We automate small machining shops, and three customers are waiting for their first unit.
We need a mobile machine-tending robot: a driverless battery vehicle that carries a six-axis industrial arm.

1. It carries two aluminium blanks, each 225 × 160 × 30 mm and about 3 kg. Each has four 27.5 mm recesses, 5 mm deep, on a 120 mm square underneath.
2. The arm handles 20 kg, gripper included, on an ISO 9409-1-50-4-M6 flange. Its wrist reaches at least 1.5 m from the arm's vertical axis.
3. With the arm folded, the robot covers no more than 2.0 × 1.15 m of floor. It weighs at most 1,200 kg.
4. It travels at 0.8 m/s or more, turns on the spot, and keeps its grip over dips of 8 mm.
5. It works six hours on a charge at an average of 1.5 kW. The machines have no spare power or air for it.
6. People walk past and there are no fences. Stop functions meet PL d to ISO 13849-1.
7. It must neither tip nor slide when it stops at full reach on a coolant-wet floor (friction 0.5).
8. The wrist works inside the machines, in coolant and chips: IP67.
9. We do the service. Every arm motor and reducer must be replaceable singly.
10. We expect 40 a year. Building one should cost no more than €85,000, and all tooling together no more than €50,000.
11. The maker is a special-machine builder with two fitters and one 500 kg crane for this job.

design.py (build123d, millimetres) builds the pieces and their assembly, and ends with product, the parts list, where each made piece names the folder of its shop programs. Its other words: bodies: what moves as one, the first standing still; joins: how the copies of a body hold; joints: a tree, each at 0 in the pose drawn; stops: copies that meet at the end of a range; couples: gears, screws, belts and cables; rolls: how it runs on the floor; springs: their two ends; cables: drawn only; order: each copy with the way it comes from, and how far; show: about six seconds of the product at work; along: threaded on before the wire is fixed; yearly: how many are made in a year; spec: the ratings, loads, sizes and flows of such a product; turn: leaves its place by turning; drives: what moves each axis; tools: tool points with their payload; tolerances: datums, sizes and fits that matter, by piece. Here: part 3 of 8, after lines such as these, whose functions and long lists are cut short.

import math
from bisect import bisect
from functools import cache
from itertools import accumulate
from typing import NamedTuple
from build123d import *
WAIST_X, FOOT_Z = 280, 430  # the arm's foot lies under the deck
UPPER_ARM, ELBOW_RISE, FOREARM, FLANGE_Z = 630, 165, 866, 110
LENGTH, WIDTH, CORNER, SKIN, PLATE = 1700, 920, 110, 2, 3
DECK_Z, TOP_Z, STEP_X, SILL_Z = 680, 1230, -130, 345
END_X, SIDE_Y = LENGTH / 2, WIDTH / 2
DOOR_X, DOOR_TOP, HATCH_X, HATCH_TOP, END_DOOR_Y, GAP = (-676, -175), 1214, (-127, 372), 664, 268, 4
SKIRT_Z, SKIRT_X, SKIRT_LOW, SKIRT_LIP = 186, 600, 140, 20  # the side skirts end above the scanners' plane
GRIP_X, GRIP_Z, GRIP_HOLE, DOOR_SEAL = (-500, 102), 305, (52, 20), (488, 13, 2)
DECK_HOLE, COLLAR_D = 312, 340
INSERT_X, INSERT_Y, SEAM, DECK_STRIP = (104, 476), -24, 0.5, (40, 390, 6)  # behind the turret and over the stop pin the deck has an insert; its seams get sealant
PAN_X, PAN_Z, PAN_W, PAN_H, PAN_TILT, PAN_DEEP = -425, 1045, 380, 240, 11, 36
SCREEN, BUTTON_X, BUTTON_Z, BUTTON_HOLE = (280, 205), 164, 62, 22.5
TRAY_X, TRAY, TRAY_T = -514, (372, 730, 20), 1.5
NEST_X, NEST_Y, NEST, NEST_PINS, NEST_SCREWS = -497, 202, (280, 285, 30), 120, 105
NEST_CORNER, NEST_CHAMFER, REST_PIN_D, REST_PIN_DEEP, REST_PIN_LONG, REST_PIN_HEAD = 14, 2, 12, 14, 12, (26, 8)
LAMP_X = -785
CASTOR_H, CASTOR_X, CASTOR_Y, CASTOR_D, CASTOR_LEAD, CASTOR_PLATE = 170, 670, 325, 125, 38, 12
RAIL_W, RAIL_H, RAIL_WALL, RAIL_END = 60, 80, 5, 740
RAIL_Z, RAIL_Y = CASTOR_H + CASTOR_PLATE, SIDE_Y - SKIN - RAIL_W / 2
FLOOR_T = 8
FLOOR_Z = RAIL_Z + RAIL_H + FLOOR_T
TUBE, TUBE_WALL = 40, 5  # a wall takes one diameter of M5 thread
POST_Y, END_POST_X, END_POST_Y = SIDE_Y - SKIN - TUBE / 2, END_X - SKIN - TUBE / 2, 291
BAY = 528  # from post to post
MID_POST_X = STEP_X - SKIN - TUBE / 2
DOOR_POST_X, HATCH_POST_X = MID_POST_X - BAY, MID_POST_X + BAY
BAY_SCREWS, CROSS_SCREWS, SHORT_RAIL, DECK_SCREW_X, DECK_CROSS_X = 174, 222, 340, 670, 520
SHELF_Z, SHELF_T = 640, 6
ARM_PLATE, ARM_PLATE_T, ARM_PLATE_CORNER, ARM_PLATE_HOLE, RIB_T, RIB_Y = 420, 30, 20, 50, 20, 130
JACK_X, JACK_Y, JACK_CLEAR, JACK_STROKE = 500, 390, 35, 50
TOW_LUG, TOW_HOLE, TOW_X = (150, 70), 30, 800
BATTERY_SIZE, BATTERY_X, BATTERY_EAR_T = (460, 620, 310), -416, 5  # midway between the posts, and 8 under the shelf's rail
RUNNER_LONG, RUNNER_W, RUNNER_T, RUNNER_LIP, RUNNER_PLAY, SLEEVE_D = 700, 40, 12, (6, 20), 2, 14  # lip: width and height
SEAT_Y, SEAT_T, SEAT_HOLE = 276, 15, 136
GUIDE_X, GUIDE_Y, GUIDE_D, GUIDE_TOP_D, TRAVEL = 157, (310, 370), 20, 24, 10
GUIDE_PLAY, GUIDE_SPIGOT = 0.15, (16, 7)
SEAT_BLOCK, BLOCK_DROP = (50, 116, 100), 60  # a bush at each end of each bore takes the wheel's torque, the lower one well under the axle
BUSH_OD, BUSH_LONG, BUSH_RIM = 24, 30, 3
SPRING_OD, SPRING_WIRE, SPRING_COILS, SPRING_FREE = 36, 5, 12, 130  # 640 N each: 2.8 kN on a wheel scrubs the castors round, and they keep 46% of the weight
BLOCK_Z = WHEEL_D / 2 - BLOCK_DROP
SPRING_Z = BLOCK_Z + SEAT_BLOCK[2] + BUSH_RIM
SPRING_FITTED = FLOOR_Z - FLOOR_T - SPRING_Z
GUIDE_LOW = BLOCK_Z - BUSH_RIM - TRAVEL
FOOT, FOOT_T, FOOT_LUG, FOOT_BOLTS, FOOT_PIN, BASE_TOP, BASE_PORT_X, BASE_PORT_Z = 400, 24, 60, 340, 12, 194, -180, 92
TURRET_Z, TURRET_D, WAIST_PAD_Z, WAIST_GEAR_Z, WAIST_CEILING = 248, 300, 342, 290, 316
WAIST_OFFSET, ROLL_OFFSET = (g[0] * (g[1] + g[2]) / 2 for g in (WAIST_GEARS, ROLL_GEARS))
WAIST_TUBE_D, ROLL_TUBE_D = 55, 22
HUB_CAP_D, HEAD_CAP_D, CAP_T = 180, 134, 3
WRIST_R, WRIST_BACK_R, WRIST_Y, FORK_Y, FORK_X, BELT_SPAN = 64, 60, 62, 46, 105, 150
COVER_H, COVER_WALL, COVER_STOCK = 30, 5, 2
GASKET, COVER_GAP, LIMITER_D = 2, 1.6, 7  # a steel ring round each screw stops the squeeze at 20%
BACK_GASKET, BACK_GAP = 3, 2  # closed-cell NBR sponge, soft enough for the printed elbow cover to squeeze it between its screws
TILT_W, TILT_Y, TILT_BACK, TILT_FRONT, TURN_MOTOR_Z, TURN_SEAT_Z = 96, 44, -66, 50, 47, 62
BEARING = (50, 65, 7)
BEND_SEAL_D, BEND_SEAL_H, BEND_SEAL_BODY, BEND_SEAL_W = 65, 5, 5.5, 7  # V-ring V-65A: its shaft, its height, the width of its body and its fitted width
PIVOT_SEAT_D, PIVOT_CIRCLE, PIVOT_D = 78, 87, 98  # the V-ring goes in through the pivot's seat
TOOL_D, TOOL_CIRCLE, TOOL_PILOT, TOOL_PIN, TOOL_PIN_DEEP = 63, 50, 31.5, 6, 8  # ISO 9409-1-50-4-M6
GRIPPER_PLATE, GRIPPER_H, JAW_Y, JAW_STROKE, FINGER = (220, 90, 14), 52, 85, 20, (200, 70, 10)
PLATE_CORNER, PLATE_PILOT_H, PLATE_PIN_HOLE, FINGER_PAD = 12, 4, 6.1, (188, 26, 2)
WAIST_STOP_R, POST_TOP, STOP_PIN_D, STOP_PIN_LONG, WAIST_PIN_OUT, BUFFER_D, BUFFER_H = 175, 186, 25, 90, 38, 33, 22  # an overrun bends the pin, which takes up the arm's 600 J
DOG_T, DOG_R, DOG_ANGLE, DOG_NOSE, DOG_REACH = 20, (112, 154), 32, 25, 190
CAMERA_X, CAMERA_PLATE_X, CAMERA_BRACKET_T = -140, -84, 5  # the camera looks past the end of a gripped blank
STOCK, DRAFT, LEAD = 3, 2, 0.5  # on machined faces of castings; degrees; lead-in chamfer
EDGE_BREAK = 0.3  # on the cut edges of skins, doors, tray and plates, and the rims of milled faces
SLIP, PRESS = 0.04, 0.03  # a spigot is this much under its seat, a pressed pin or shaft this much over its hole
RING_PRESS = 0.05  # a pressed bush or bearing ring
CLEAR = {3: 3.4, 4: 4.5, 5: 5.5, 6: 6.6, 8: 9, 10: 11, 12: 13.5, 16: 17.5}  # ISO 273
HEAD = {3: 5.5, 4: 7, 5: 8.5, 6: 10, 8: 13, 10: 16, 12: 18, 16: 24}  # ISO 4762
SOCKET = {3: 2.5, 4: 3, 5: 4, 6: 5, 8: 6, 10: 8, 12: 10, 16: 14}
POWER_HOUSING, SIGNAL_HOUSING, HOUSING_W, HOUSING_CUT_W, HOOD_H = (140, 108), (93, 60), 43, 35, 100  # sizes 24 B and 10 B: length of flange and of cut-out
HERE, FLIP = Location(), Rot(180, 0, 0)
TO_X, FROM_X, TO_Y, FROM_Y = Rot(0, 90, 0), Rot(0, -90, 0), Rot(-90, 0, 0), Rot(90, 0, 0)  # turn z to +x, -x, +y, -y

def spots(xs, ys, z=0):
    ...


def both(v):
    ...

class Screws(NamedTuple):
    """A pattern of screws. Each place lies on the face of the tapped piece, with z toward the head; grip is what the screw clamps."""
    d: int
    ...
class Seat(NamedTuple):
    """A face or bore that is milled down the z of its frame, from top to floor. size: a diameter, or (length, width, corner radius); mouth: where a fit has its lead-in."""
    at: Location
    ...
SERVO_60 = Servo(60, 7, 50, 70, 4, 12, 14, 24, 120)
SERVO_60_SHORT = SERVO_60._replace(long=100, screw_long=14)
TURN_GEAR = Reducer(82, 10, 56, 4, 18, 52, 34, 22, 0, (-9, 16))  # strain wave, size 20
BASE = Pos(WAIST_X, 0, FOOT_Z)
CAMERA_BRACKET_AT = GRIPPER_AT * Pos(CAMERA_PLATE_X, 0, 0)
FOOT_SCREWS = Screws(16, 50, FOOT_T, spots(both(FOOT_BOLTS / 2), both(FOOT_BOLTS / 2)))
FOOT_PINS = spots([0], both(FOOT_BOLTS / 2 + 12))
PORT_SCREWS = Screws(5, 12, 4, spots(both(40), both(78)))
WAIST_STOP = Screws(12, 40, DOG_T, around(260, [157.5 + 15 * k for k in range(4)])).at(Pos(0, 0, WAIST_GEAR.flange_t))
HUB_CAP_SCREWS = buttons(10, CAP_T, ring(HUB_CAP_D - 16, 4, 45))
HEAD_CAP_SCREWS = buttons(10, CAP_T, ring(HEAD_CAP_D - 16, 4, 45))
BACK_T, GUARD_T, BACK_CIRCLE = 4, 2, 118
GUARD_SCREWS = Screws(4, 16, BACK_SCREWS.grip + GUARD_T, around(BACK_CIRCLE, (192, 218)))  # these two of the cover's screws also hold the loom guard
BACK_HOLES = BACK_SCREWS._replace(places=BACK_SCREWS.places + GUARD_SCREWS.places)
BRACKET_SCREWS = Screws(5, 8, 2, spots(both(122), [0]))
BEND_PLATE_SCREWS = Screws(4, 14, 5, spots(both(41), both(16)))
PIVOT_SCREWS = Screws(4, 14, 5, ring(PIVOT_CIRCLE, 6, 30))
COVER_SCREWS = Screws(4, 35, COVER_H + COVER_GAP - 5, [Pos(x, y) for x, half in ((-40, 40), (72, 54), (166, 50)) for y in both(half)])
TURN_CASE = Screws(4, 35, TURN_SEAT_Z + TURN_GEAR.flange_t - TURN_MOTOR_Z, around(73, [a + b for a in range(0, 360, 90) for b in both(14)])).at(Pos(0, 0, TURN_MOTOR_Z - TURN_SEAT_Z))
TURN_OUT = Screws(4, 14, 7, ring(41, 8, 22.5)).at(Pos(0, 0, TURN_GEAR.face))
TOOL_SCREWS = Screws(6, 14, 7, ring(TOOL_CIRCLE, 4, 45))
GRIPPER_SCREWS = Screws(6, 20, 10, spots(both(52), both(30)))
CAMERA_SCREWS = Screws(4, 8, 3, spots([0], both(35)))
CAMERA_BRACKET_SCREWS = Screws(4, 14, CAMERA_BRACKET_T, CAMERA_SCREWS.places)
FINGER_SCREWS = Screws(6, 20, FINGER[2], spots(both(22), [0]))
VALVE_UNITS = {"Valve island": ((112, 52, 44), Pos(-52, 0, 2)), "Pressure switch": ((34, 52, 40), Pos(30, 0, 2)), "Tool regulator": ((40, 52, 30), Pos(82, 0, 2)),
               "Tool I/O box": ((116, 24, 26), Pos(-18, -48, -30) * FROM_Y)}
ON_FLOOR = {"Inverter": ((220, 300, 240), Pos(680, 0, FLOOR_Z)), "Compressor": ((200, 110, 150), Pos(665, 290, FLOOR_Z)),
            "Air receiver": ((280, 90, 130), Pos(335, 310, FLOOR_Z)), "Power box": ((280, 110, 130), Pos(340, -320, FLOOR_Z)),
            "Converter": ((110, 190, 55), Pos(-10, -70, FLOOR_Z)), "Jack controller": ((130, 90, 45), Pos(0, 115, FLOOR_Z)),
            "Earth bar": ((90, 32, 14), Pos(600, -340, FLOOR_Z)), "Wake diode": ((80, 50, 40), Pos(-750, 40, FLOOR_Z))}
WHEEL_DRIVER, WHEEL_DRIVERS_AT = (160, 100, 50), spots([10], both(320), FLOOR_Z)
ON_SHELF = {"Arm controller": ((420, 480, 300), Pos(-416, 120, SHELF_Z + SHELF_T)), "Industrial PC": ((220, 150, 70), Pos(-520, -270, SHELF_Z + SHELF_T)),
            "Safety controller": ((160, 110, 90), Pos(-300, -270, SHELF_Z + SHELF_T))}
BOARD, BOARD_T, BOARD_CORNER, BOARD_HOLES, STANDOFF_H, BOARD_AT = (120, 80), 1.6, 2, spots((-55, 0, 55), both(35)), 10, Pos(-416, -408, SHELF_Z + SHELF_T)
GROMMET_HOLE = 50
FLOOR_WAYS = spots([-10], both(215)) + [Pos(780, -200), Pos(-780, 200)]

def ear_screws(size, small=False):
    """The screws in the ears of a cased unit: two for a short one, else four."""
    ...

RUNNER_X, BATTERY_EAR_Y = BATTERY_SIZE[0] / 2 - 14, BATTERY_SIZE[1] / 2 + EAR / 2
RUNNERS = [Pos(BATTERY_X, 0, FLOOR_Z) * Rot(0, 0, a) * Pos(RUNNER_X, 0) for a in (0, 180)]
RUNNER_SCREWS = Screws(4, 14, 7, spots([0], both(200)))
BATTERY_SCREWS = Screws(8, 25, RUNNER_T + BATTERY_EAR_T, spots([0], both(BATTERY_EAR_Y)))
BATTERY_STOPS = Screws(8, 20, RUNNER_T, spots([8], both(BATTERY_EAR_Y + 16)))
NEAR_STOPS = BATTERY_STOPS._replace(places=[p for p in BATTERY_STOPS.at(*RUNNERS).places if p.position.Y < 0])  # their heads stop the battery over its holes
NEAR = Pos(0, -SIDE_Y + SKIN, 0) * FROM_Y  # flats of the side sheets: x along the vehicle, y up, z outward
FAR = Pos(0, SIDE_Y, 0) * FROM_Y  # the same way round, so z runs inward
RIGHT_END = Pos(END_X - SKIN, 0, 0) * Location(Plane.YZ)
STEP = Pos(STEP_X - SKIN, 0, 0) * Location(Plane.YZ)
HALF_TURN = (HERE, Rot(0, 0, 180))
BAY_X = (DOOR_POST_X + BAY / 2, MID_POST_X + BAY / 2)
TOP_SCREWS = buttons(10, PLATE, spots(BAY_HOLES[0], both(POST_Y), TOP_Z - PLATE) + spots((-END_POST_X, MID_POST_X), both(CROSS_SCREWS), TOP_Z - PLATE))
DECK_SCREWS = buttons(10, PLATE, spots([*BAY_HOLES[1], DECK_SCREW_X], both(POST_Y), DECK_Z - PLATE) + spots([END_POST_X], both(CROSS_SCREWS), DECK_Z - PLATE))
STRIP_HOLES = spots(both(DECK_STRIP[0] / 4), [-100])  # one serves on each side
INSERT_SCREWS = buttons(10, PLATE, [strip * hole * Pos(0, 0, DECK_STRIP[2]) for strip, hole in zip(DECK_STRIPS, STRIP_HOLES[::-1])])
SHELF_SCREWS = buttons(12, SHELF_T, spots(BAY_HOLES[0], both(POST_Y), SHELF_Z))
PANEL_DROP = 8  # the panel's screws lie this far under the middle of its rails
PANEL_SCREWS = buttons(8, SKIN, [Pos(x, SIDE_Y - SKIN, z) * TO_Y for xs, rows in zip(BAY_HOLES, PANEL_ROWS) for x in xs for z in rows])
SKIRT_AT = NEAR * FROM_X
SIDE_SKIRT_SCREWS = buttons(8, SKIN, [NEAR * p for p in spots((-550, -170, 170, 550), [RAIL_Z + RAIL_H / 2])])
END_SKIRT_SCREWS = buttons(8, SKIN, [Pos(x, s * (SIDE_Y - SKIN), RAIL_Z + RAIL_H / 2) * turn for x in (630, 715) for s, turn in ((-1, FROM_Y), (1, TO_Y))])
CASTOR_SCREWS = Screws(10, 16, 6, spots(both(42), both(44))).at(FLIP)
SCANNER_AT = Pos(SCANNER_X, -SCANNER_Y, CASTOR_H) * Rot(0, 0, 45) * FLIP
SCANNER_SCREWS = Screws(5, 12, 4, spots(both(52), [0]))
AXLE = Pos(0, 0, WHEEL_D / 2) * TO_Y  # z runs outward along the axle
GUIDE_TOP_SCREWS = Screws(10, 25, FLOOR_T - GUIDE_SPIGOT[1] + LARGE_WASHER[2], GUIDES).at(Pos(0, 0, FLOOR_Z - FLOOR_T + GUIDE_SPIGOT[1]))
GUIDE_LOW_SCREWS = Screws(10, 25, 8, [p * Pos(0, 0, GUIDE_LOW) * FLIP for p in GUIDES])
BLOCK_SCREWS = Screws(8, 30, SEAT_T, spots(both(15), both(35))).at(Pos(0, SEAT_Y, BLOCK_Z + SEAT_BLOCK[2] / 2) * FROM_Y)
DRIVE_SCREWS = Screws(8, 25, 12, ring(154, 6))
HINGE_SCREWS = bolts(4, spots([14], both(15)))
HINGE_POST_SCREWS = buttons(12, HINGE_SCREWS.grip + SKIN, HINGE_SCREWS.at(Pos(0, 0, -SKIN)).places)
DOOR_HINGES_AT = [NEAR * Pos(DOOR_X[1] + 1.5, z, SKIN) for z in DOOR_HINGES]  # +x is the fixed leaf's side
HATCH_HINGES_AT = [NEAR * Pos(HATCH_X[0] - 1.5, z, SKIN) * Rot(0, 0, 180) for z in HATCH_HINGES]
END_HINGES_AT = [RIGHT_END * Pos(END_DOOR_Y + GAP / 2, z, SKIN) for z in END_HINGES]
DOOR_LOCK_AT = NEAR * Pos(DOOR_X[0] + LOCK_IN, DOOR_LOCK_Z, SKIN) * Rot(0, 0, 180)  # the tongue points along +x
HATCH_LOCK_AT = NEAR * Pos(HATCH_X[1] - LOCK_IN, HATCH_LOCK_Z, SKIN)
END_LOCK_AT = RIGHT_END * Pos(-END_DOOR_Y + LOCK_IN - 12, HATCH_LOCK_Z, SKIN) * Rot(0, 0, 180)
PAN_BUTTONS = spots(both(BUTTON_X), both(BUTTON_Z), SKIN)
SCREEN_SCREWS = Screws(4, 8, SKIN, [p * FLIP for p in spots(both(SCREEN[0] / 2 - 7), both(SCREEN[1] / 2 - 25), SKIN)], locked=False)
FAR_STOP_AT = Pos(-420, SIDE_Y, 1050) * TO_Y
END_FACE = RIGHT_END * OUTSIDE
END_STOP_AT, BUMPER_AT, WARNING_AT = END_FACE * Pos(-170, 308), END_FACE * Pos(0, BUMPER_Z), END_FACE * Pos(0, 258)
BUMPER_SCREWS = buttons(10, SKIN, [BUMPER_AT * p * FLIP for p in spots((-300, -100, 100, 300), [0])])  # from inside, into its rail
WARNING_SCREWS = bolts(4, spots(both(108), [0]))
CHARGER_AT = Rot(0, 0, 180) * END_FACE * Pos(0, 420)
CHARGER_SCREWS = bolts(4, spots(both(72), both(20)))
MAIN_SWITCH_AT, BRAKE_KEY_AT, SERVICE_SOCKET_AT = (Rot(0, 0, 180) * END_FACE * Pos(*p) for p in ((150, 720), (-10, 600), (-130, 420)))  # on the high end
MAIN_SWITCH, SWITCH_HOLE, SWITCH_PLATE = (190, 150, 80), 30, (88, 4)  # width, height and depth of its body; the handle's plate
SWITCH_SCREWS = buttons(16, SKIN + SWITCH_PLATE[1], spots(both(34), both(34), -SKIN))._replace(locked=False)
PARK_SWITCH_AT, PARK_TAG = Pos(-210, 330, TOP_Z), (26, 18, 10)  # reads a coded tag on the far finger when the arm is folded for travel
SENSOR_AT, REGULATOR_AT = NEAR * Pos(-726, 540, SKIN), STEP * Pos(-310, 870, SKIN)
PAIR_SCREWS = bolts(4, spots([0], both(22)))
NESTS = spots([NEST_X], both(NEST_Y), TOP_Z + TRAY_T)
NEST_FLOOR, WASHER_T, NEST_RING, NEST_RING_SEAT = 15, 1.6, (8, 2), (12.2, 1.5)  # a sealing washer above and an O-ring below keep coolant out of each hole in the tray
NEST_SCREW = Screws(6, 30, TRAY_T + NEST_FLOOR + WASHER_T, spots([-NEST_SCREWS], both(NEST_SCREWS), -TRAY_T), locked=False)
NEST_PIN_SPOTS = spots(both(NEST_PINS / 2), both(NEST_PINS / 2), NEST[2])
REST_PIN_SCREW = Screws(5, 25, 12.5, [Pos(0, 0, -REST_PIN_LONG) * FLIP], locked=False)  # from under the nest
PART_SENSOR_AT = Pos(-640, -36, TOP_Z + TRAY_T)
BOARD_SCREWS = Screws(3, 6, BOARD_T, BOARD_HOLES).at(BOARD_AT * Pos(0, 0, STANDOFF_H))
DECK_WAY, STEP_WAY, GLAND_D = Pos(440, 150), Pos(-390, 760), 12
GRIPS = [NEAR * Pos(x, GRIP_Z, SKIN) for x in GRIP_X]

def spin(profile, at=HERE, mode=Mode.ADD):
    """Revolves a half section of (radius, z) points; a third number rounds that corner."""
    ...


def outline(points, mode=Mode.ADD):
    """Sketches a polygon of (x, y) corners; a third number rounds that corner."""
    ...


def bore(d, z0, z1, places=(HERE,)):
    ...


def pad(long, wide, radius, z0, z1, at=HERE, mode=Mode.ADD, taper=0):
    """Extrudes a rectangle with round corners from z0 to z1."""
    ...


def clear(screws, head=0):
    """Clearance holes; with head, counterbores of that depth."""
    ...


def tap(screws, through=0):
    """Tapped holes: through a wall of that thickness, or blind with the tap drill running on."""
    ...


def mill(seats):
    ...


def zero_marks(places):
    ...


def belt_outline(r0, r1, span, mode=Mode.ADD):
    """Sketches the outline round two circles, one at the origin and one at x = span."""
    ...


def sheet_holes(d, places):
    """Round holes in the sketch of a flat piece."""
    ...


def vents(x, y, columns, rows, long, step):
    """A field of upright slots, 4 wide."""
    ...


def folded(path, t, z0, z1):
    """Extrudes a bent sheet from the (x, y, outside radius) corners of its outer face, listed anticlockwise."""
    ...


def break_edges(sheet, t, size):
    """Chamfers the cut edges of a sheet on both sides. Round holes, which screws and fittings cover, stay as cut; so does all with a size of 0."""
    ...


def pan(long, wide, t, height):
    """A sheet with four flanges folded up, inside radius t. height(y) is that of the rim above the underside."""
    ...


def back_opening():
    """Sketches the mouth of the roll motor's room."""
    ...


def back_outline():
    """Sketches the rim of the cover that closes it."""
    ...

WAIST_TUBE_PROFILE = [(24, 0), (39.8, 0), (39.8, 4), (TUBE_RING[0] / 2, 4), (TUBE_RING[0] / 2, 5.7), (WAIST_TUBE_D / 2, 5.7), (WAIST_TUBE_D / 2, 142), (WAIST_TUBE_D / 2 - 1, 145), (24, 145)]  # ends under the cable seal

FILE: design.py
ROLL_TUBE_PROFILE = [(9, 0), (ROLL_TUBE_D / 2 - LEAD, 0), (ROLL_TUBE_D / 2 + 0.03, 1), (ROLL_TUBE_D / 2 + 0.03, 12), (ROLL_TUBE_D / 2 - 0.03, 13), (ROLL_TUBE_D / 2 - 0.03, 99),
                     (ROLL_TUBE_D / 2 - 1, 102), (9, 102)]
PIVOT_R, BEARING_FLOAT = BEARING[0] / 2 - 0.01, 0.5  # the reducer locates the tilting body, so this bearing floats on its pivot
PIVOT_T = 9.5  # the screws' heads are sunk, so that the lead's spiral slides on a plain face
PIVOT_SPIGOT_R, PIVOT_SHOULDER = (PIVOT_SEAT_D - SLIP) / 2, TILT_Y + BEND_SEAL_W - WRIST_Y  # the shoulder backs the V-ring
PIVOT_LAND_END = PIVOT_SHOULDER - BEND_SEAL_BODY
PIVOT_PROFILE = [(18, PIVOT_T - 5), (23, PIVOT_T), (PIVOT_D / 2 - LEAD, PIVOT_T), (PIVOT_D / 2, PIVOT_T - LEAD), (PIVOT_D / 2, 0), (PIVOT_SPIGOT_R, 0), (PIVOT_SPIGOT_R, PIVOT_SHOULDER + LEAD), (PIVOT_SPIGOT_R - LEAD, PIVOT_SHOULDER),
                 (BEND_SEAL_D / 2, PIVOT_SHOULDER), (BEND_SEAL_D / 2, PIVOT_LAND_END + LEAD), (BEND_SEAL_D / 2 - LEAD, PIVOT_LAND_END), (26.5, PIVOT_LAND_END), (26.5, TILT_Y - WRIST_Y + BEARING_FLOAT),
                 (PIVOT_R, TILT_Y - WRIST_Y + BEARING_FLOAT), (PIVOT_R, TILT_Y - WRIST_Y - BEARING[2] + LEAD), (PIVOT_R - LEAD, TILT_Y - WRIST_Y - BEARING[2]), (18, TILT_Y - WRIST_Y - BEARING[2])]
ADAPTER_H = TURN_SEAT_Z - TURN_MOTOR_Z
ADAPTER_RING, ADAPTER_RING_Z, ADAPTER_GROOVE_D, ADAPTER_GROOVE_W = (80, 1), 1.6, 80.5, 1.4  # an O-ring seals its spigot, since the motor's pocket leaves no land at the corners
ADAPTER_PROFILE = [(SERVO_60.pilot / 2 + LEAD, 0), (TURN_GEAR.flange / 2 - SLIP / 2 - LEAD, 0), (TURN_GEAR.flange / 2 - SLIP / 2, LEAD), (TURN_GEAR.flange / 2 - SLIP / 2, ADAPTER_H),
                   (TURN_GEAR.spigot / 2 + LEAD, ADAPTER_H), (TURN_GEAR.spigot / 2, ADAPTER_H - LEAD), (TURN_GEAR.spigot / 2, ADAPTER_H - 5), (SERVO_60.pilot / 2, ADAPTER_H - 5), (SERVO_60.pilot / 2, LEAD)]
TOOL_H = FLANGE_Z - TURN_SEAT_Z - TURN_GEAR.face
TOOL_PROFILE = [(0, 0), (TURN_GEAR.output / 2, 0), (TURN_GEAR.output / 2, LEAD - 3), (TURN_GEAR.output / 2 + LEAD, -3), (TOOL_D / 2, -3), (TOOL_D / 2, TOOL_H - LEAD), (TOOL_D / 2 - LEAD, TOOL_H),
                (TOOL_PILOT / 2 + LEAD, TOOL_H), (TOOL_PILOT / 2, TOOL_H - LEAD), (TOOL_PILOT / 2, TOOL_H - 6), (0, TOOL_H - 6)]
TOOL_PIN_AT, TOOL_MARK = Pos(TOOL_CIRCLE / 2, 0), Pos(-TOOL_D / 2, 0, TOOL_H / 2) * FROM_X


def turned(profile):
    with BuildPart() as piece:
        spin(profile)
    return piece.part


@cache
def make_waist_tube():  # guards the cables in the waist reducer
    return turned(WAIST_TUBE_PROFILE)


@cache
def make_roll_tube():
    return turned(ROLL_TUBE_PROFILE)


@cache
def make_wrist_pivot():  # its flange is set on sealant, like the reducers'
    with BuildPart() as pivot:
        spin(PIVOT_PROFILE)
        clear(PIVOT_SCREWS, head=PIVOT_T)
    return pivot.part


@cache
def turn_adapter_blank():
    low, high = (ADAPTER_RING_Z + side for side in both(ADAPTER_GROOVE_W / 2))
    with BuildPart() as blank:
        spin(ADAPTER_PROFILE)
        spin([(ADAPTER_GROOVE_D / 2, low), (TURN_GEAR.flange / 2, low), (TURN_GEAR.flange / 2, high), (ADAPTER_GROOVE_D / 2, high)], mode=Mode.SUBTRACT)
    return blank.part


@cache
def make_turn_adapter():
    with BuildPart() as adapter:
        add(turn_adapter_blank())
        clear(TURN_CASE.at(Pos(0, 0, ADAPTER_H)))
        tap(SERVO_60_SHORT.screws)
    return adapter.part


@cache
def make_tool_flange():  # ISO 9409-1-50-4-M6
    with BuildPart() as flange:
        spin(TOOL_PROFILE)
        clear(TURN_OUT.at(Pos(0, 0, -TURN_GEAR.face)), head=TOOL_H)
        tap(TOOL_SCREWS.at(Pos(0, 0, TOOL_H)))
        bore(TOOL_PIN - PRESS, TOOL_H - TOOL_PIN_DEEP, TOOL_H, [TOOL_PIN_AT])
        bore(TOOL_PIN - 0.3, TOOL_H - TOOL_PIN_DEEP - 0.7, TOOL_H, [TOOL_PIN_AT])
        zero_marks([TOOL_MARK])
    return flange.part


@cache
def make_gripper_plate():
    long, wide, t = GRIPPER_PLATE
    with BuildPart() as plate:
        pad(long, wide, PLATE_CORNER, 0, t)
        spin([(0, 0), (TOOL_PILOT / 2 - SLIP / 2, 0), (TOOL_PILOT / 2 - SLIP / 2, LEAD - PLATE_PILOT_H), (TOOL_PILOT / 2 - SLIP / 2 - LEAD, -PLATE_PILOT_H), (0, -PLATE_PILOT_H)])  # ISO 9409-1-50 pilot
        clear(TOOL_SCREWS, head=t)
        bore(PLATE_PIN_HOLE, 0, t, [TOOL_PIN_AT])
        tap(GRIPPER_SCREWS.at(Pos(0, 0, t)), through=t)
        tap(CAMERA_BRACKET_SCREWS.at(CAMERA_BRACKET_AT).seen_from(Pos(0, 0, FLANGE_Z)), through=t)
    return plate.part


@cache
def make_camera_bracket():
    reach = CAMERA_X - CAMERA_PLATE_X
    with BuildPart() as bracket:
        with BuildSketch():
            with Locations((reach / 2, 0)):
                RectangleRounded(30 - reach, 84, 8)
            sheet_holes(CLEAR[4], CAMERA_BRACKET_SCREWS.places)
            sheet_holes(4, CAMERA_SCREWS.at(Pos(reach, 0)).places)
        extrude(amount=CAMERA_BRACKET_T)
    return bracket.part


DOG_MARK = Pos(-DOG_REACH, 0, DOG_T / 2) * FROM_X


@cache
def make_stop_dog():  # turns with the waist and meets the pin on the base
    inner, outer = DOG_R
    with BuildPart() as dog:
        with BuildSketch() as plan:
            Circle(outer)
            outline([(0, 0), *[(-2 * outer, 2 * outer * math.tan(math.radians(a))) for a in both(DOG_ANGLE)]], Mode.INTERSECT)
            outline([(-inner, -DOG_NOSE / 2), (-inner, DOG_NOSE / 2), (-DOG_REACH, DOG_NOSE / 2, 4), (-DOG_REACH, -DOG_NOSE / 2, 4)])
            Circle(inner, mode=Mode.SUBTRACT)
            fillet([plan.vertices().sort_by_distance((-outer, y, 0))[0] for y in both(DOG_NOSE / 2)], BUFFER_D / 2 + 0.5)
            fillet([v for v in plan.vertices() if abs(v.Y) > inner / 2], 4)
            sheet_holes(CLEAR[12], WAIST_STOP.places)
        extrude(amount=DOG_T)
        zero_marks([DOG_MARK])
    return dog.part


FINGER_OUTLINE = [(-36, -14, 6), (36, -14, 6), (36, 8, 10), (FINGER[0] / 2, 26, 8), (FINGER[0] / 2, FINGER[1] - 14, 6), (-FINGER[0] / 2, FINGER[1] - 14, 6), (-FINGER[0] / 2, 26, 8), (-36, 8, 10)]


@cache
def make_gripper_finger():
    with BuildPart() as finger:
        with BuildSketch():
            outline([(x, -y, r) for x, y, r in FINGER_OUTLINE])
            sheet_holes(CLEAR[6], FINGER_SCREWS.places)
        extrude(amount=FINGER[2])
    return finger.part


@cache
def make_finger_pad():
    return flat(*FINGER_PAD, 4)


@cache
def make_bend_motor_plate():  # its slots tension the belt
    with BuildPart() as plate:
        with BuildSketch():
            RectangleRounded(96, 64, 14)
            Circle(SERVO_60.pilot / 2 + 0.1, mode=Mode.SUBTRACT)
            sheet_holes(4, SERVO_60.screws.places)
            with Locations(*BEND_PLATE_SCREWS.places):
                SlotCenterToCenter(2, CLEAR[4], mode=Mode.SUBTRACT)
        extrude(amount=BEND_PLATE_SCREWS.grip)
    return plate.part


@cache
def make_wrist_gasket():
    with BuildPart() as gasket:
        with BuildSketch():
            belt_outline(WRIST_R - 0.5, WRIST_BACK_R - 0.5, BELT_SPAN)
            belt_outline(WRIST_R - COVER_WALL - 0.5, WRIST_BACK_R - COVER_WALL - 0.5, BELT_SPAN, Mode.SUBTRACT)
            with Locations(*COVER_SCREWS.places):
                Circle(6.2)
            sheet_holes(LIMITER_D + 0.2, COVER_SCREWS.places)
        extrude(amount=GASKET)
    return gasket.part


def cap(d, screws):
    with BuildPart() as disc:
        with BuildSketch():
            Circle(d / 2)
            Circle(GROMMET_HOLE / 2, mode=Mode.SUBTRACT)
            sheet_holes(CLEAR[5], screws.places)
        extrude(amount=CAP_T)
    return disc.part


@cache
def make_shoulder_cap():
    return cap(HUB_CAP_D, HUB_CAP_SCREWS)


@cache
def make_elbow_cap():
    return cap(HEAD_CAP_D, HEAD_CAP_SCREWS)


@cache
def make_connector_plate():
    with BuildPart() as plate:
        with BuildSketch():
            RectangleRounded(112, 172, 6)
            for housing, at in CONNECTORS.values():
                with Locations(at):
                    RectangleRounded(HOUSING_CUT_W, housing[1], 2, mode=Mode.SUBTRACT)
                sheet_holes(4, housing_screws(housing).at(at).places)
            sheet_holes(CLEAR[5], PORT_SCREWS.places)
            sheet_holes(4, CELL_BOX_SCREWS.at(CELL_BOX_AT).places)
            sheet_holes(8, [CELL_BOX_AT])  # the cells' lead
        extrude(amount=PORT_SCREWS.grip)
    return plate.part


def housing_screws(housing):
    return Screws(4, 8, 3, spots(both(16), both(housing[0] / 2 - 5)))


CONNECTORS = {"Base connector": (POWER_HOUSING, Pos(-26, 0)), "Signal connector": (SIGNAL_HOUSING, Pos(26, -22))}
CELL_BOX_SCREWS, CELL_BOX_AT = Screws(4, 8, 3, spots(both(21), [0]), locked=False), Pos(24, 52)
SOCKET_D, SOCKET_H = 16, 20  # on the end of a wrist motor
BACK_WAY, POD_H, POD_END, SOCKET_HOLE = Pos(0, 7), 58, 6, 22
GUARD_Y, GUARD_Z, GUARD_LONG = (-84, -39), (-48, -4), 50

@cache
def make_elbow_cover():  # the last wall of the sealed room that runs through forearm and wrist
    with BuildPart() as cover:
        with BuildSketch() as plan:
            back_outline()
        extrude(plan.sketch, BACK_T)
        pad(74, 72, 12, 0, POD_H, Pos(0, -ROLL_OFFSET - 2))  # pod over the roll motor
        fillet(cover.edges().group_by(Axis.Z)[-1], 8)
        pad(66, 65, 10, 0, POD_H - POD_END, Pos(0, -ROLL_OFFSET - 1.5), Mode.SUBTRACT)
        bore(BUTTON_HOLE, 0, BACK_T, [BACK_WAY])  # the wrist's connector
        bore(SOCKET_HOLE, POD_H - POD_END, POD_H, [Pos(0, -ROLL_OFFSET)])  # the grommet round the roll motor's socket
        clear(BACK_HOLES.at(Pos(0, 0, -BACK_GAP)))
    return cover.part


@cache
def make_elbow_gasket():
    with BuildSketch() as mouth:
        back_opening()
    with BuildPart() as gasket:
        with BuildSketch() as plan:
            back_outline()
            add(mouth.sketch, mode=Mode.SUBTRACT)
            sheet_holes(LIMITER_D + 0.2, BACK_HOLES.places)
        extrude(plan.sketch, BACK_GASKET)
    return gasket.part


@cache
def make_loom_guard():  # keeps the loom off the cover's screws and edge
    low, high = GUARD_Z
    with BuildPart() as guard:
        folded([(low, GUARD_LONG), (low, 0, 2 * GUARD_T), (high, 0)], GUARD_T, *GUARD_Y)
        bore(CLEAR[4], 0, GUARD_T, GUARD_SCREWS.at(BRACKET_TURN).places)
    return guard.part


@cache
def make_valve_bracket():
    t = BRACKET_SCREWS.grip
    with BuildPart() as bracket:
        folded([(44, t), (-48, t, 2 * t), (-48, -58)], t, -130, 130)
        clear(BRACKET_SCREWS.at(BRACKET_TURN))
        for size, at in VALVE_UNITS.values():
            bore(CLEAR[4], -t, 0, ear_screws(size, small=True).at(BRACKET_TURN * at).places)
    return bracket.part


BRACKET_TURN = Location(Plane.YZ).inverse()


# ================================================================ chassis and frame
def tube(long, wide=TUBE, high=TUBE, wall=TUBE_WALL, top=(), side=(), side_z=0, hinges=()):
    """Hollow section along x, with M5 holes in its top, in its -y side and under hinges."""
    with BuildPart() as bar:
        with BuildSketch(Plane.YZ):
            RectangleRounded(wide, high, 1.5 * wall)
            RectangleRounded(wide - 2 * wall, high - 2 * wall, 0.5 * wall, mode=Mode.SUBTRACT)
        extrude(amount=long / 2, both=True)
        if holes := [*tube_holes(wide, high, top, side, side_z), *hinges]:
            bore(5, -wall - 1, 1, holes)
    return bar.part


def tube_holes(wide, high, top, side, side_z):
    return spots(top, [0], high / 2) + [Pos(x, -wide / 2, side_z) * FROM_Y for x in side]


TALL_POST, SHORT_POST = TOP_Z - PLATE - FLOOR_Z, DECK_Z - PLATE - FLOOR_Z
TALL_POSTS = [p * TO_X for p in spots((DOOR_POST_X, MID_POST_X), both(POST_Y), FLOOR_Z + TALL_POST / 2) + spots([-END_POST_X], both(END_POST_Y), FLOOR_Z + TALL_POST / 2)]
SHORT_POSTS = [p * TO_X for p in spots([HATCH_POST_X], both(POST_Y), FLOOR_Z + SHORT_POST / 2) + spots([END_POST_X], both(END_POST_Y), FLOOR_Z + SHORT_POST / 2)]
TUBES = {
    "side_rail": dict(long=2 * RAIL_END, wide=RAIL_W, high=RAIL_H, wall=RAIL_WALL, side=[s * x for s in both(1) for x in (170, 550, 630, 715)]),
    "cross_member": dict(long=2 * RAIL_Y - RAIL_W, wide=RAIL_W, high=RAIL_H, wall=RAIL_WALL),
    "tall_post": dict(long=TALL_POST),
    "short_post": dict(long=SHORT_POST),
    "door_post": dict(long=TALL_POST, hinges=HINGE_POST_SCREWS.at(*DOOR_HINGES_AT, *HATCH_HINGES_AT).seen_from(TALL_POSTS[2]).places),
    "end_door_post": dict(long=SHORT_POST, hinges=HINGE_POST_SCREWS.at(*END_HINGES_AT).seen_from(SHORT_POSTS[3]).places),
    "frame_rail": dict(long=BAY - TUBE, top=both(BAY_SCREWS)),
    "panel_rail": dict(long=BAY - TUBE, top=both(BAY_SCREWS), side=both(BAY_SCREWS), side_z=-PANEL_DROP),
    "cross_rail": dict(long=2 * POST_Y - TUBE, top=both(CROSS_SCREWS)),
    "end_rail": dict(long=2 * END_POST_Y - TUBE, top=both(CROSS_SCREWS)),
    "short_rail": dict(long=SHORT_RAIL, top=[DECK_SCREW_X - HATCH_POST_X - TUBE / 2 - SHORT_RAIL / 2]),
}


@cache
def make_side_rail():
    return tube(**TUBES["side_rail"])


@cache
def make_cross_member():
    return tube(**TUBES["cross_member"])


@cache
def make_tall_post():
    return tube(**TUBES["tall_post"])


@cache
def make_short_post():
    return tube(**TUBES["short_post"])


@cache
def make_door_post():
    return tube(**TUBES["door_post"])


@cache
def make_end_door_post():
    return tube(**TUBES["end_door_post"])


@cache
def make_frame_rail():
    return tube(**TUBES["frame_rail"])


@cache
def make_panel_rail():
    return tube(**TUBES["panel_rail"])


@cache
def make_cross_rail():
    return tube(**TUBES["cross_rail"])


@cache
def make_end_rail():
    return tube(**TUBES["end_rail"])


@cache
def make_short_rail():
    return tube(**TUBES["short_rail"])


FLOOR_SCREWS = [*(ear_screws(size).at(at) for size, at in ON_FLOOR.values()), ear_screws(WHEEL_DRIVER).at(*WHEEL_DRIVERS_AT), BATTERY_SCREWS.at(*RUNNERS)]
RUNNER_FIXINGS = [RUNNER_SCREWS.at(*RUNNERS), NEAR_STOPS]
SHELF_UNIT_SCREWS = [ear_screws(size).at(at) for size, at in ON_SHELF.values()]


@cache
def make_floor_plate():
    with BuildPart() as floor:
        with BuildSketch():
            RectangleRounded(LENGTH - 2 * SKIN - 1, WIDTH - 2 * SKIN - 1, CORNER - SKIN)
            sheet_holes(GUIDE_SPIGOT[0], GUIDE_TOP_SCREWS.at(*HALF_TURN).places)
            sheet_holes(GROMMET_HOLE, FLOOR_WAYS)
            for screws in FLOOR_SCREWS + RUNNER_FIXINGS:
                sheet_holes(screws.d, screws.places)
        extrude(amount=FLOOR_T)
    return floor.part


RUNNER_EDGE = BATTERY_SIZE[0] / 2 - RUNNER_X + RUNNER_PLAY
RUNNER_BAR = Pos(RUNNER_EDGE + RUNNER_LIP[0] - RUNNER_W / 2, 0)
RUNNER_TRACK = Seat(Pos(RUNNER_EDGE - RUNNER_W / 2, 0), (RUNNER_W, RUNNER_LONG + 24, 9), RUNNER_T, RUNNER_LIP[1])


@cache
def make_battery_runner():
    with BuildPart() as runner:
        pad(RUNNER_W, RUNNER_LONG, 0, 0, RUNNER_LIP[1], RUNNER_BAR)
        mill([RUNNER_TRACK])
        clear(RUNNER_SCREWS, head=RUNNER_T)
        bore(SLEEVE_D + 0.2, 0, RUNNER_T, BATTERY_SCREWS.places + BATTERY_STOPS.places)
    return runner.part


def castor_plate(points, edge, scanner=False):
    with BuildPart() as plate:
        with BuildSketch():
            outline([*points, (600, -260, 15), (550, -325, 15), (435, -325, 8), (435, SKIN - SIDE_Y, 8)])
            sheet_holes(10, CASTOR_SCREWS.at(Pos(CASTOR_X, -CASTOR_Y), Pos(JACK_X, -JACK_Y)).places)
            if scanner:
                sheet_holes(5, SCANNER_SCREWS.at(SCANNER_AT).places)
        extrude(amount=CASTOR_PLATE)
        break_edges(plate, CASTOR_PLATE, edge)
    return plate.part


@cache
def make_castor_plate(edge=EDGE_BREAK):
    return castor_plate([(RAIL_END, SKIN - SIDE_Y, 8), (RAIL_END, -260, 8)], edge)


@cache
def make_scanner_plate(edge=EDGE_BREAK):
    return castor_plate([(END_X - SKIN, SKIN - SIDE_Y, CORNER - SKIN), (END_X - SKIN, -320, 15), (760, -260, 15)], edge, scanner=True)


@cache
def make_tow_lug():
    long, wide = TOW_LUG
    with BuildPart() as lug:
        with BuildSketch():
            outline([(wide / 2 - long, -wide / 2, 4), (wide / 2, -wide / 2, 30), (wide / 2, wide / 2, 30), (wide / 2 - long, wide / 2, 4)])
            Circle(TOW_HOLE / 2, mode=Mode.SUBTRACT)
        extrude(amount=CASTOR_PLATE)
    return lug.part


RIB_H = FOOT_Z - ARM_PLATE_T - FLOOR_Z


def flat(long, wide, t, radius=0):
    with BuildPart() as plate:
        pad(long, wide, radius, 0, t)
    return plate.part


@cache
def make_long_rib():
    return flat(ARM_PLATE - 20, RIB_H, RIB_T)


@cache
def make_cross_rib():
    with BuildPart() as rib:
        with BuildSketch():
            Rectangle(2 * RIB_Y - RIB_T, RIB_H)
            Circle(25, mode=Mode.SUBTRACT)  # vent and cable way
        extrude(amount=RIB_T)
    return rib.part


ARM_PLATE_HOLES = spots(both(100), [0])


@cache
def make_arm_plate():
    with BuildPart() as plate:
        pad(ARM_PLATE, ARM_PLATE, ARM_PLATE_CORNER, -ARM_PLATE_T, 0)
        bore(ARM_PLATE_HOLE, -ARM_PLATE_T, 0, ARM_PLATE_HOLES)
        tap(FOOT_SCREWS, through=ARM_PLATE_T)
        bore(FOOT_PIN - PRESS, -ARM_PLATE_T, 0, FOOT_PINS)
    return plate.part


@cache
def make_shelf():
    with BuildPart() as shelf:
        with BuildSketch():
            with Locations((BAY_X[0], 0)):
                RectangleRounded(BAY - TUBE - 10, WIDTH - 2 * SKIN - 4, 6)
            sheet_holes(CLEAR[5], SHELF_SCREWS.places)
            sheet_holes(6, [p for screws in SHELF_UNIT_SCREWS for p in screws.places])
            sheet_holes(3, BOARD_SCREWS.places)
        extrude(amount=SHELF_T)
    return shelf.part


# ================================================================ sprung drive seats
@cache
def make_seat_plate(edge=EDGE_BREAK):
    x, z = GUIDE_X + SEAT_BLOCK[0] / 2, BLOCK_DROP
    with BuildPart() as plate:
        with BuildSketch():
            outline([(x, -z, 6), (x, z, 6), (60, 90, 30), (-60, 90, 30), (-x, z, 6), (-x, -z, 6), (-60, -90, 30), (60, -90, 30)])
            Circle(SEAT_HOLE / 2, mode=Mode.SUBTRACT)
            sheet_holes(8, DRIVE_SCREWS.places)
            sheet_holes(CLEAR[8], BLOCK_SCREWS.at(*spots(both(GUIDE_X), [0])).seen_from(AXLE).places)
        extrude(amount=SEAT_T)
        break_edges(plate, SEAT_T, edge)
    return plate.part


BLOCK_AT = Pos(0, SEAT_Y, BLOCK_Z)
BLOCK_BORES = spots([0], [y - SEAT_Y for y in GUIDE_Y])
BUSH_SEAT_D = BUSH_OD - RING_PRESS


@cache
def make_seat_block():
    wide, long, high = SEAT_BLOCK
    with BuildPart() as block:
        pad(wide, long, 0, 0, high, Pos(0, long / 2))
        for at in BLOCK_BORES:
            mill([Seat(at, BUSH_SEAT_D, 0, high, high), Seat(at * FLIP, BUSH_SEAT_D, -BUSH_LONG, 0, 0)])
        tap(BLOCK_SCREWS.seen_from(BLOCK_AT))
    return block.part


GUIDE_LONG, GUIDE_STEP = FLOOR_Z - FLOOR_T - GUIDE_LOW, SPRING_Z + TRAVEL - GUIDE_LOW
GUIDE_R, SPIGOT_R, GUIDE_END = (GUIDE_D - GUIDE_PLAY) / 2, (GUIDE_SPIGOT[0] - SLIP) / 2, GUIDE_LONG + GUIDE_SPIGOT[1]
GUIDE_PROFILE = [(0, 0), (GUIDE_R - 1, 0), (GUIDE_R, 1), (GUIDE_R, GUIDE_STEP), (GUIDE_TOP_D / 2, GUIDE_STEP),
                 (GUIDE_TOP_D / 2, GUIDE_LONG), (SPIGOT_R, GUIDE_LONG), (SPIGOT_R, GUIDE_END - LEAD), (SPIGOT_R - LEAD, GUIDE_END), (0, GUIDE_END)]
GUIDE_THREADS = GUIDE_TOP_SCREWS._replace(places=[FLIP, Pos(0, 0, GUIDE_END)])


@cache
def make_guide_post():
    with BuildPart() as post:
        spin(GUIDE_PROFILE)
        tap(GUIDE_THREADS)
    return post.part


@cache
def make_retaining_bar():
    with BuildPart() as bar:
        with BuildSketch():
            RectangleRounded(36, GUIDE_Y[1] - GUIDE_Y[0] + 36, 8)
            sheet_holes(CLEAR[10], spots([0], both((GUIDE_Y[1] - GUIDE_Y[0]) / 2)))
        extrude(amount=GUIDE_LOW_SCREWS.grip)
    return bar.part


@cache
def make_seat_spring():  # the room that the coils take
    return turned([(SPRING_OD / 2 - SPRING_WIRE, 0), (SPRING_OD / 2, 0), (SPRING_OD / 2, SPRING_FITTED), (SPRING_OD / 2 - SPRING_WIRE, SPRING_FITTED)])


# ================================================================ skins, doors and fixtures
def skin_holes(d, places):
    bore(d, -SKIN - 0.01, 0.01, places)


@cache
def make_cabinet_skin(edge=EDGE_BREAK):
    x = DOOR_X[0] - GAP
    with BuildPart() as skin:
        folded([(x, SIDE_Y), (-END_X, SIDE_Y, CORNER), (-END_X, -SIDE_Y, CORNER), (x, -SIDE_Y)], SKIN, SILL_Z, TOP_Z - PLATE)
        skin_holes(CLEAR[5], [*CHARGER_SCREWS.at(CHARGER_AT).places, *PAIR_SCREWS.at(SENSOR_AT).places])
        skin_holes(10, [SENSOR_AT])
        skin_holes(BUTTON_HOLE, [PENDANT_SOCKET_AT, BRAKE_KEY_AT, SERVICE_SOCKET_AT])
        skin_holes(SWITCH_HOLE, [MAIN_SWITCH_AT])
        clear(SWITCH_SCREWS.at(MAIN_SWITCH_AT))
        skin_holes(40, [CHARGER_AT])
        break_edges(skin, SKIN, edge)
    return skin.part


PENDANT_SOCKET_AT = Rot(0, 0, 180) * END_FACE * Pos(150, 900)


@cache
def make_near_corner_skin(edge=EDGE_BREAK):
    with BuildPart() as skin:
        folded([(HATCH_X[1] + GAP, -SIDE_Y), (END_X, -SIDE_Y, CORNER), (END_X, -END_DOOR_Y - GAP)], SKIN, SILL_Z, DECK_Z - PLATE)
        break_edges(skin, SKIN, edge)
    return skin.part


@cache
def make_far_corner_skin(edge=EDGE_BREAK):
    with BuildPart() as skin:
        folded([(END_X, END_DOOR_Y + GAP), (END_X, SIDE_Y, CORNER), (HATCH_X[1] + GAP, SIDE_Y)], SKIN, SILL_Z, DECK_Z - PLATE)
        skin_holes(CLEAR[5], HINGE_SCREWS.at(*END_HINGES_AT).places)
        break_edges(skin, SKIN, edge)
    return skin.part


@cache
def make_end_skirt(edge=EDGE_BREAK):
    with BuildPart() as skirt:
        folded([(SKIRT_X + 1, -SIDE_Y), (END_X, -SIDE_Y, CORNER), (END_X, SIDE_Y, CORNER), (SKIRT_X + 1, SIDE_Y)], SKIN, SKIRT_Z, SILL_Z - 3)
        clear(END_SKIRT_SCREWS)
        clear(BUMPER_SCREWS)
        skin_holes(CLEAR[5], WARNING_SCREWS.at(WARNING_AT).places)
        skin_holes(BUTTON_HOLE, [END_STOP_AT])
        skin_holes(10, [BUMPER_AT, WARNING_AT * Pos(0, -8)])
        break_edges(skirt, SKIN, edge)
    return skirt.part


def between(xs, ys, radius=2):
    """Sketches a rectangle from its two pairs of edges."""
    outline([(xs[0], ys[0], radius), (xs[1], ys[0], radius), (xs[1], ys[1], radius), (xs[0], ys[1], radius)])


@cache
def make_side_skirt(edge=EDGE_BREAK):
    with BuildPart() as skirt:
        folded([(-SKIRT_LIP, SKIRT_LOW), (SKIN, SKIRT_LOW, 2 * SKIN), (SKIN, SILL_Z - 3)], SKIN, *both(SKIRT_X - 1))
        clear(SIDE_SKIRT_SCREWS.seen_from(SKIRT_AT))
        for at in GRIPS:
            pad(*GRIP_HOLE, 9, -SKIN, 0, SKIRT_AT.inverse() * at, Mode.SUBTRACT)
        break_edges(skirt, SKIN, edge)
    return skirt.part


def leaf_holes(hinges, frame, moving):
    return HINGE_SCREWS.at(*[h * Rot(0, 0, 180 * moving) for h in hinges]).seen_from(frame).places


@cache
def make_hinge_strip(edge=EDGE_BREAK):
    with BuildPart() as strip:
        with BuildSketch():
            between((MID_POST_X - TUBE / 2, STEP_X), (SILL_Z, TOP_Z - PLATE), 1)
            sheet_holes(CLEAR[5], leaf_holes(DOOR_HINGES_AT + HATCH_HINGES_AT, NEAR, False))
        extrude(amount=SKIN)
        break_edges(strip, SKIN, edge)
    return strip.part


@cache
def make_door(edge=EDGE_BREAK):
    with BuildPart() as door:
        with BuildSketch():
            between(DOOR_X, (SILL_Z + 2, DOOR_TOP))
            with Locations((PAN_X, PAN_Z + 7)):
                RectangleRounded(PAN_W, PAN_H + 3, 3, mode=Mode.SUBTRACT)
            vents(-420, 425, 9, 2, 36, 10)
            sheet_holes(CLEAR[5], leaf_holes(DOOR_HINGES_AT, NEAR, True))
            sheet_holes(BUTTON_HOLE, [NEAR.inverse() * DOOR_LOCK_AT])
        extrude(amount=SKIN)
        break_edges(door, SKIN, edge)
    return door.part


@cache
def make_screen_pan():
    tilt = math.radians(PAN_TILT)
    with BuildPart() as recess:
        pan(PAN_W + 2 * SKIN, PAN_H + 2 * SKIN, SKIN, lambda y: (PAN_DEEP + y * math.sin(tilt)) / math.cos(tilt))
        pad(SCREEN[0] - 28, SCREEN[1] - 23, 2, 0, SKIN, mode=Mode.SUBTRACT)
        skin_holes(BUTTON_HOLE, PAN_BUTTONS)
        clear(SCREEN_SCREWS)
    return recess.part


@cache
def make_hatch(edge=EDGE_BREAK):
    with BuildPart() as hatch:
        with BuildSketch():
            between(HATCH_X, (SILL_Z + 2, HATCH_TOP))
            vents(122, 450, 9, 2, 36, 10)
            sheet_holes(CLEAR[5], leaf_holes(HATCH_HINGES_AT, NEAR, True))
            sheet_holes(BUTTON_HOLE, [NEAR.inverse() * HATCH_LOCK_AT])
        extrude(amount=SKIN)
        break_edges(hatch, SKIN, edge)
    return hatch.part


@cache
def make_end_door(edge=EDGE_BREAK):
    with BuildPart() as door:
        with BuildSketch():
            between(both(END_DOOR_Y), (SILL_Z + 2, HATCH_TOP))
            sheet_holes(CLEAR[5], leaf_holes(END_HINGES_AT, RIGHT_END, True))
            sheet_holes(BUTTON_HOLE, [RIGHT_END.inverse() * END_LOCK_AT])
        extrude(amount=SKIN)
        break_edges(door, SKIN, edge)
    return door.part


@cache
def make_side_panel(edge=EDGE_BREAK):
    low = SILL_Z + 2
    with BuildPart() as panel:
        with BuildSketch():
            outline([(DOOR_X[0], low, 2), (HATCH_X[1], low, 2), (HATCH_X[1], HATCH_TOP, 2), (STEP_X, HATCH_TOP, 2), (STEP_X, DOOR_TOP, 2), (DOOR_X[0], DOOR_TOP, 2)])
            vents(-420, 800, 9, 2, 36, 10)
            vents(122, 450, 9, 2, 36, 10)
            sheet_holes(CLEAR[5], PANEL_SCREWS.seen_from(FAR).places)
            sheet_holes(BUTTON_HOLE, [FAR.inverse() * FAR_STOP_AT])
        extrude(amount=SKIN)
        break_edges(panel, SKIN, edge)
    return panel.part


@cache
def make_step_wall(edge=EDGE_BREAK):  # laps down past the deck's edge; the corner gets a bead of sealant
    with BuildPart() as wall:
        with BuildSketch():
            between(both(SIDE_Y - SKIN), (DECK_Z + 0.5, TOP_Z - PLATE), 1)
            between(both(POST_Y - TUBE / 2 - 1), (DECK_Z - 15, DECK_Z + 5))
            vents(60, 950, 18, 3, 64, 25)
            sheet_holes(CLEAR[5], PAIR_SCREWS.at(REGULATOR_AT).seen_from(STEP).places)
            sheet_holes(GROMMET_HOLE, [STEP_WAY])
        extrude(amount=SKIN)
        break_edges(wall, SKIN, edge)
    return wall.part


@cache
def make_deck(edge=EDGE_BREAK):  # with the insert out, it slides off toward the near side
    with BuildPart() as deck:
        with BuildSketch():
            outline([(STEP_X, -SIDE_Y), (END_X, -SIDE_Y, CORNER), (END_X, SIDE_Y, CORNER), (INSERT_X[1], SIDE_Y), (INSERT_X[1], INSERT_Y, 3), (INSERT_X[0], INSERT_Y, 3), (INSERT_X[0], SIDE_Y), (STEP_X, SIDE_Y)])
            sheet_holes(DECK_HOLE, [BASE])
            sheet_holes(CLEAR[5], DECK_SCREWS.places)
        extrude(amount=PLATE)
        break_edges(deck, PLATE, edge)
    return deck.part


@cache
def make_deck_insert(edge=EDGE_BREAK):
    with BuildPart() as insert:
        with BuildSketch():
            between((INSERT_X[0] + SEAM, INSERT_X[1] - SEAM), (INSERT_Y + SEAM, SIDE_Y), 3)
            sheet_holes(DECK_HOLE, [BASE])
            sheet_holes(GLAND_D + 0.3, [DECK_WAY])
            sheet_holes(CLEAR[5], DECK_SCREWS.places + INSERT_SCREWS.places)
        extrude(amount=PLATE)
        break_edges(insert, PLATE, edge)
    return insert.part


@cache
def make_deck_strip():  # backs a seam and carries the insert
    with BuildPart() as backing:
        with BuildSketch():
            RectangleRounded(*DECK_STRIP[:2], 3)
            sheet_holes(INSERT_SCREWS.d, STRIP_HOLES)
        extrude(amount=DECK_STRIP[2])
    return backing.part


@cache
def make_deck_collar():  # one of two halves; its lip wipes the turret
    with BuildPart() as collar:
        with BuildSketch():
            Circle(COLLAR_D / 2)
            Circle(TURRET_D / 2, mode=Mode.SUBTRACT)
            Rectangle(2 * COLLAR_D, COLLAR_D, align=(Align.CENTER, Align.MIN), mode=Mode.SUBTRACT)
        extrude(amount=3)
    return collar.part


@cache
def make_cabinet_top(edge=EDGE_BREAK):
    with BuildPart() as top:
        with BuildSketch():
            outline([(STEP_X, SIDE_Y), (-END_X, SIDE_Y, CORNER), (-END_X, -SIDE_Y, CORNER), (STEP_X, -SIDE_Y)])
            sheet_holes(CLEAR[5], TOP_SCREWS.places)
            sheet_holes(CLEAR[6], NEST_SCREW.at(*NESTS).places)
            sheet_holes(BUTTON_HOLE, [Pos(LAMP_X, 0), PART_SENSOR_AT, PARK_SWITCH_AT])
        extrude(amount=PLATE)
        break_edges(top, PLATE, edge)
    return top.part


TRAY_AT = Pos(TRAY_X, 0, TOP_Z)


@cache
def make_tray(edge=EDGE_BREAK):  # its corners are welded shut and dressed; the beads are left out
    with BuildPart() as tray:
        pan(TRAY[0], TRAY[1], TRAY_T, lambda y: TRAY[2])
        clear(NEST_SCREW.at(*NESTS).seen_from(TRAY_AT))
        bore(BUTTON_HOLE, -TRAY_T, 0, [TRAY_AT.inverse() * PART_SENSOR_AT])
        break_edges(tray, TRAY_T, edge)
    return tray.part


NEST_POCKETS = [Seat(HERE, (56, 20, 4), NEST[2] - 12, NEST[2]), Seat(Pos(-46, -104), (34, 20, 4), NEST[2] - 6, NEST[2])]
REST_PIN_PROFILE = [(0, -REST_PIN_LONG), (REST_PIN_D / 2 - LEAD, -REST_PIN_LONG), (REST_PIN_D / 2 - 0.05, 1 - REST_PIN_LONG), (REST_PIN_D / 2 - 0.05, 0), (REST_PIN_HEAD[0] / 2, 0),
                    (REST_PIN_HEAD[0] / 2, REST_PIN_HEAD[1] - 3), (REST_PIN_HEAD[0] / 2 - 3, REST_PIN_HEAD[1]), (0, REST_PIN_HEAD[1])]


@cache
def make_nest():
    with BuildPart() as nest:
        pad(*NEST[:2], NEST_CORNER, 0, NEST[2])
        chamfer(nest.edges().group_by(Axis.Z)[-1], NEST_CHAMFER)
        mill(NEST_POCKETS)
        clear(NEST_SCREW)
        bore(NEST_RING_SEAT[0], TRAY_T, TRAY_T + NEST_RING_SEAT[1], NEST_SCREW.places)
        bore(13, TRAY_T + NEST_FLOOR, TRAY_T + NEST[2], NEST_SCREW.places)
        bore(REST_PIN_D, -REST_PIN_DEEP, 0, NEST_PIN_SPOTS)
        clear(REST_PIN_SCREW.at(*NEST_PIN_SPOTS), head=NEST[2] - REST_PIN_LONG - REST_PIN_SCREW.grip)
    return nest.part


@cache
def make_rest_pin():
    with BuildPart() as pin:
        spin(REST_PIN_PROFILE)
        tap(REST_PIN_SCREW)
    return pin.part


@cache
def make_relay_board():  # lets the computer switch charging and the compressor; no part of the stop circuit
    with BuildPart() as board:
        with BuildSketch():
            RectangleRounded(*BOARD, BOARD_CORNER)
            sheet_holes(3.2, BOARD_HOLES)
        extrude(amount=BOARD_T)
    return board.part


# ================================================================ bought parts
@cache
def make_screw(kind, d, length):
    with BuildPart() as screw:
        shank = [(0, -length), (d / 2 - 0.5, -length), (d / 2, 0.5 - length), (d / 2, 0)]
        if kind == "ISO4762":
            high = d
            spin([*shank, (HEAD[d] / 2, 0), (HEAD[d] / 2, 0.9 * d), (0.45 * HEAD[d], d), (0, d)])
        else:
            high = 0.55 * d
            spin([*shank, (0.95 * d, 0), (0.95 * d, 0.4), (0.8 * d, 0.28 * d), (0.4 * d, high), (0, high)])
        with BuildSketch(Plane.XY.offset(high)):
            RegularPolygon(SOCKET[d if kind == "ISO4762" else d - 1] / 2, 6, major_radius=False)
        extrude(amount=-0.55 * high, mode=Mode.SUBTRACT)
    return screw.part
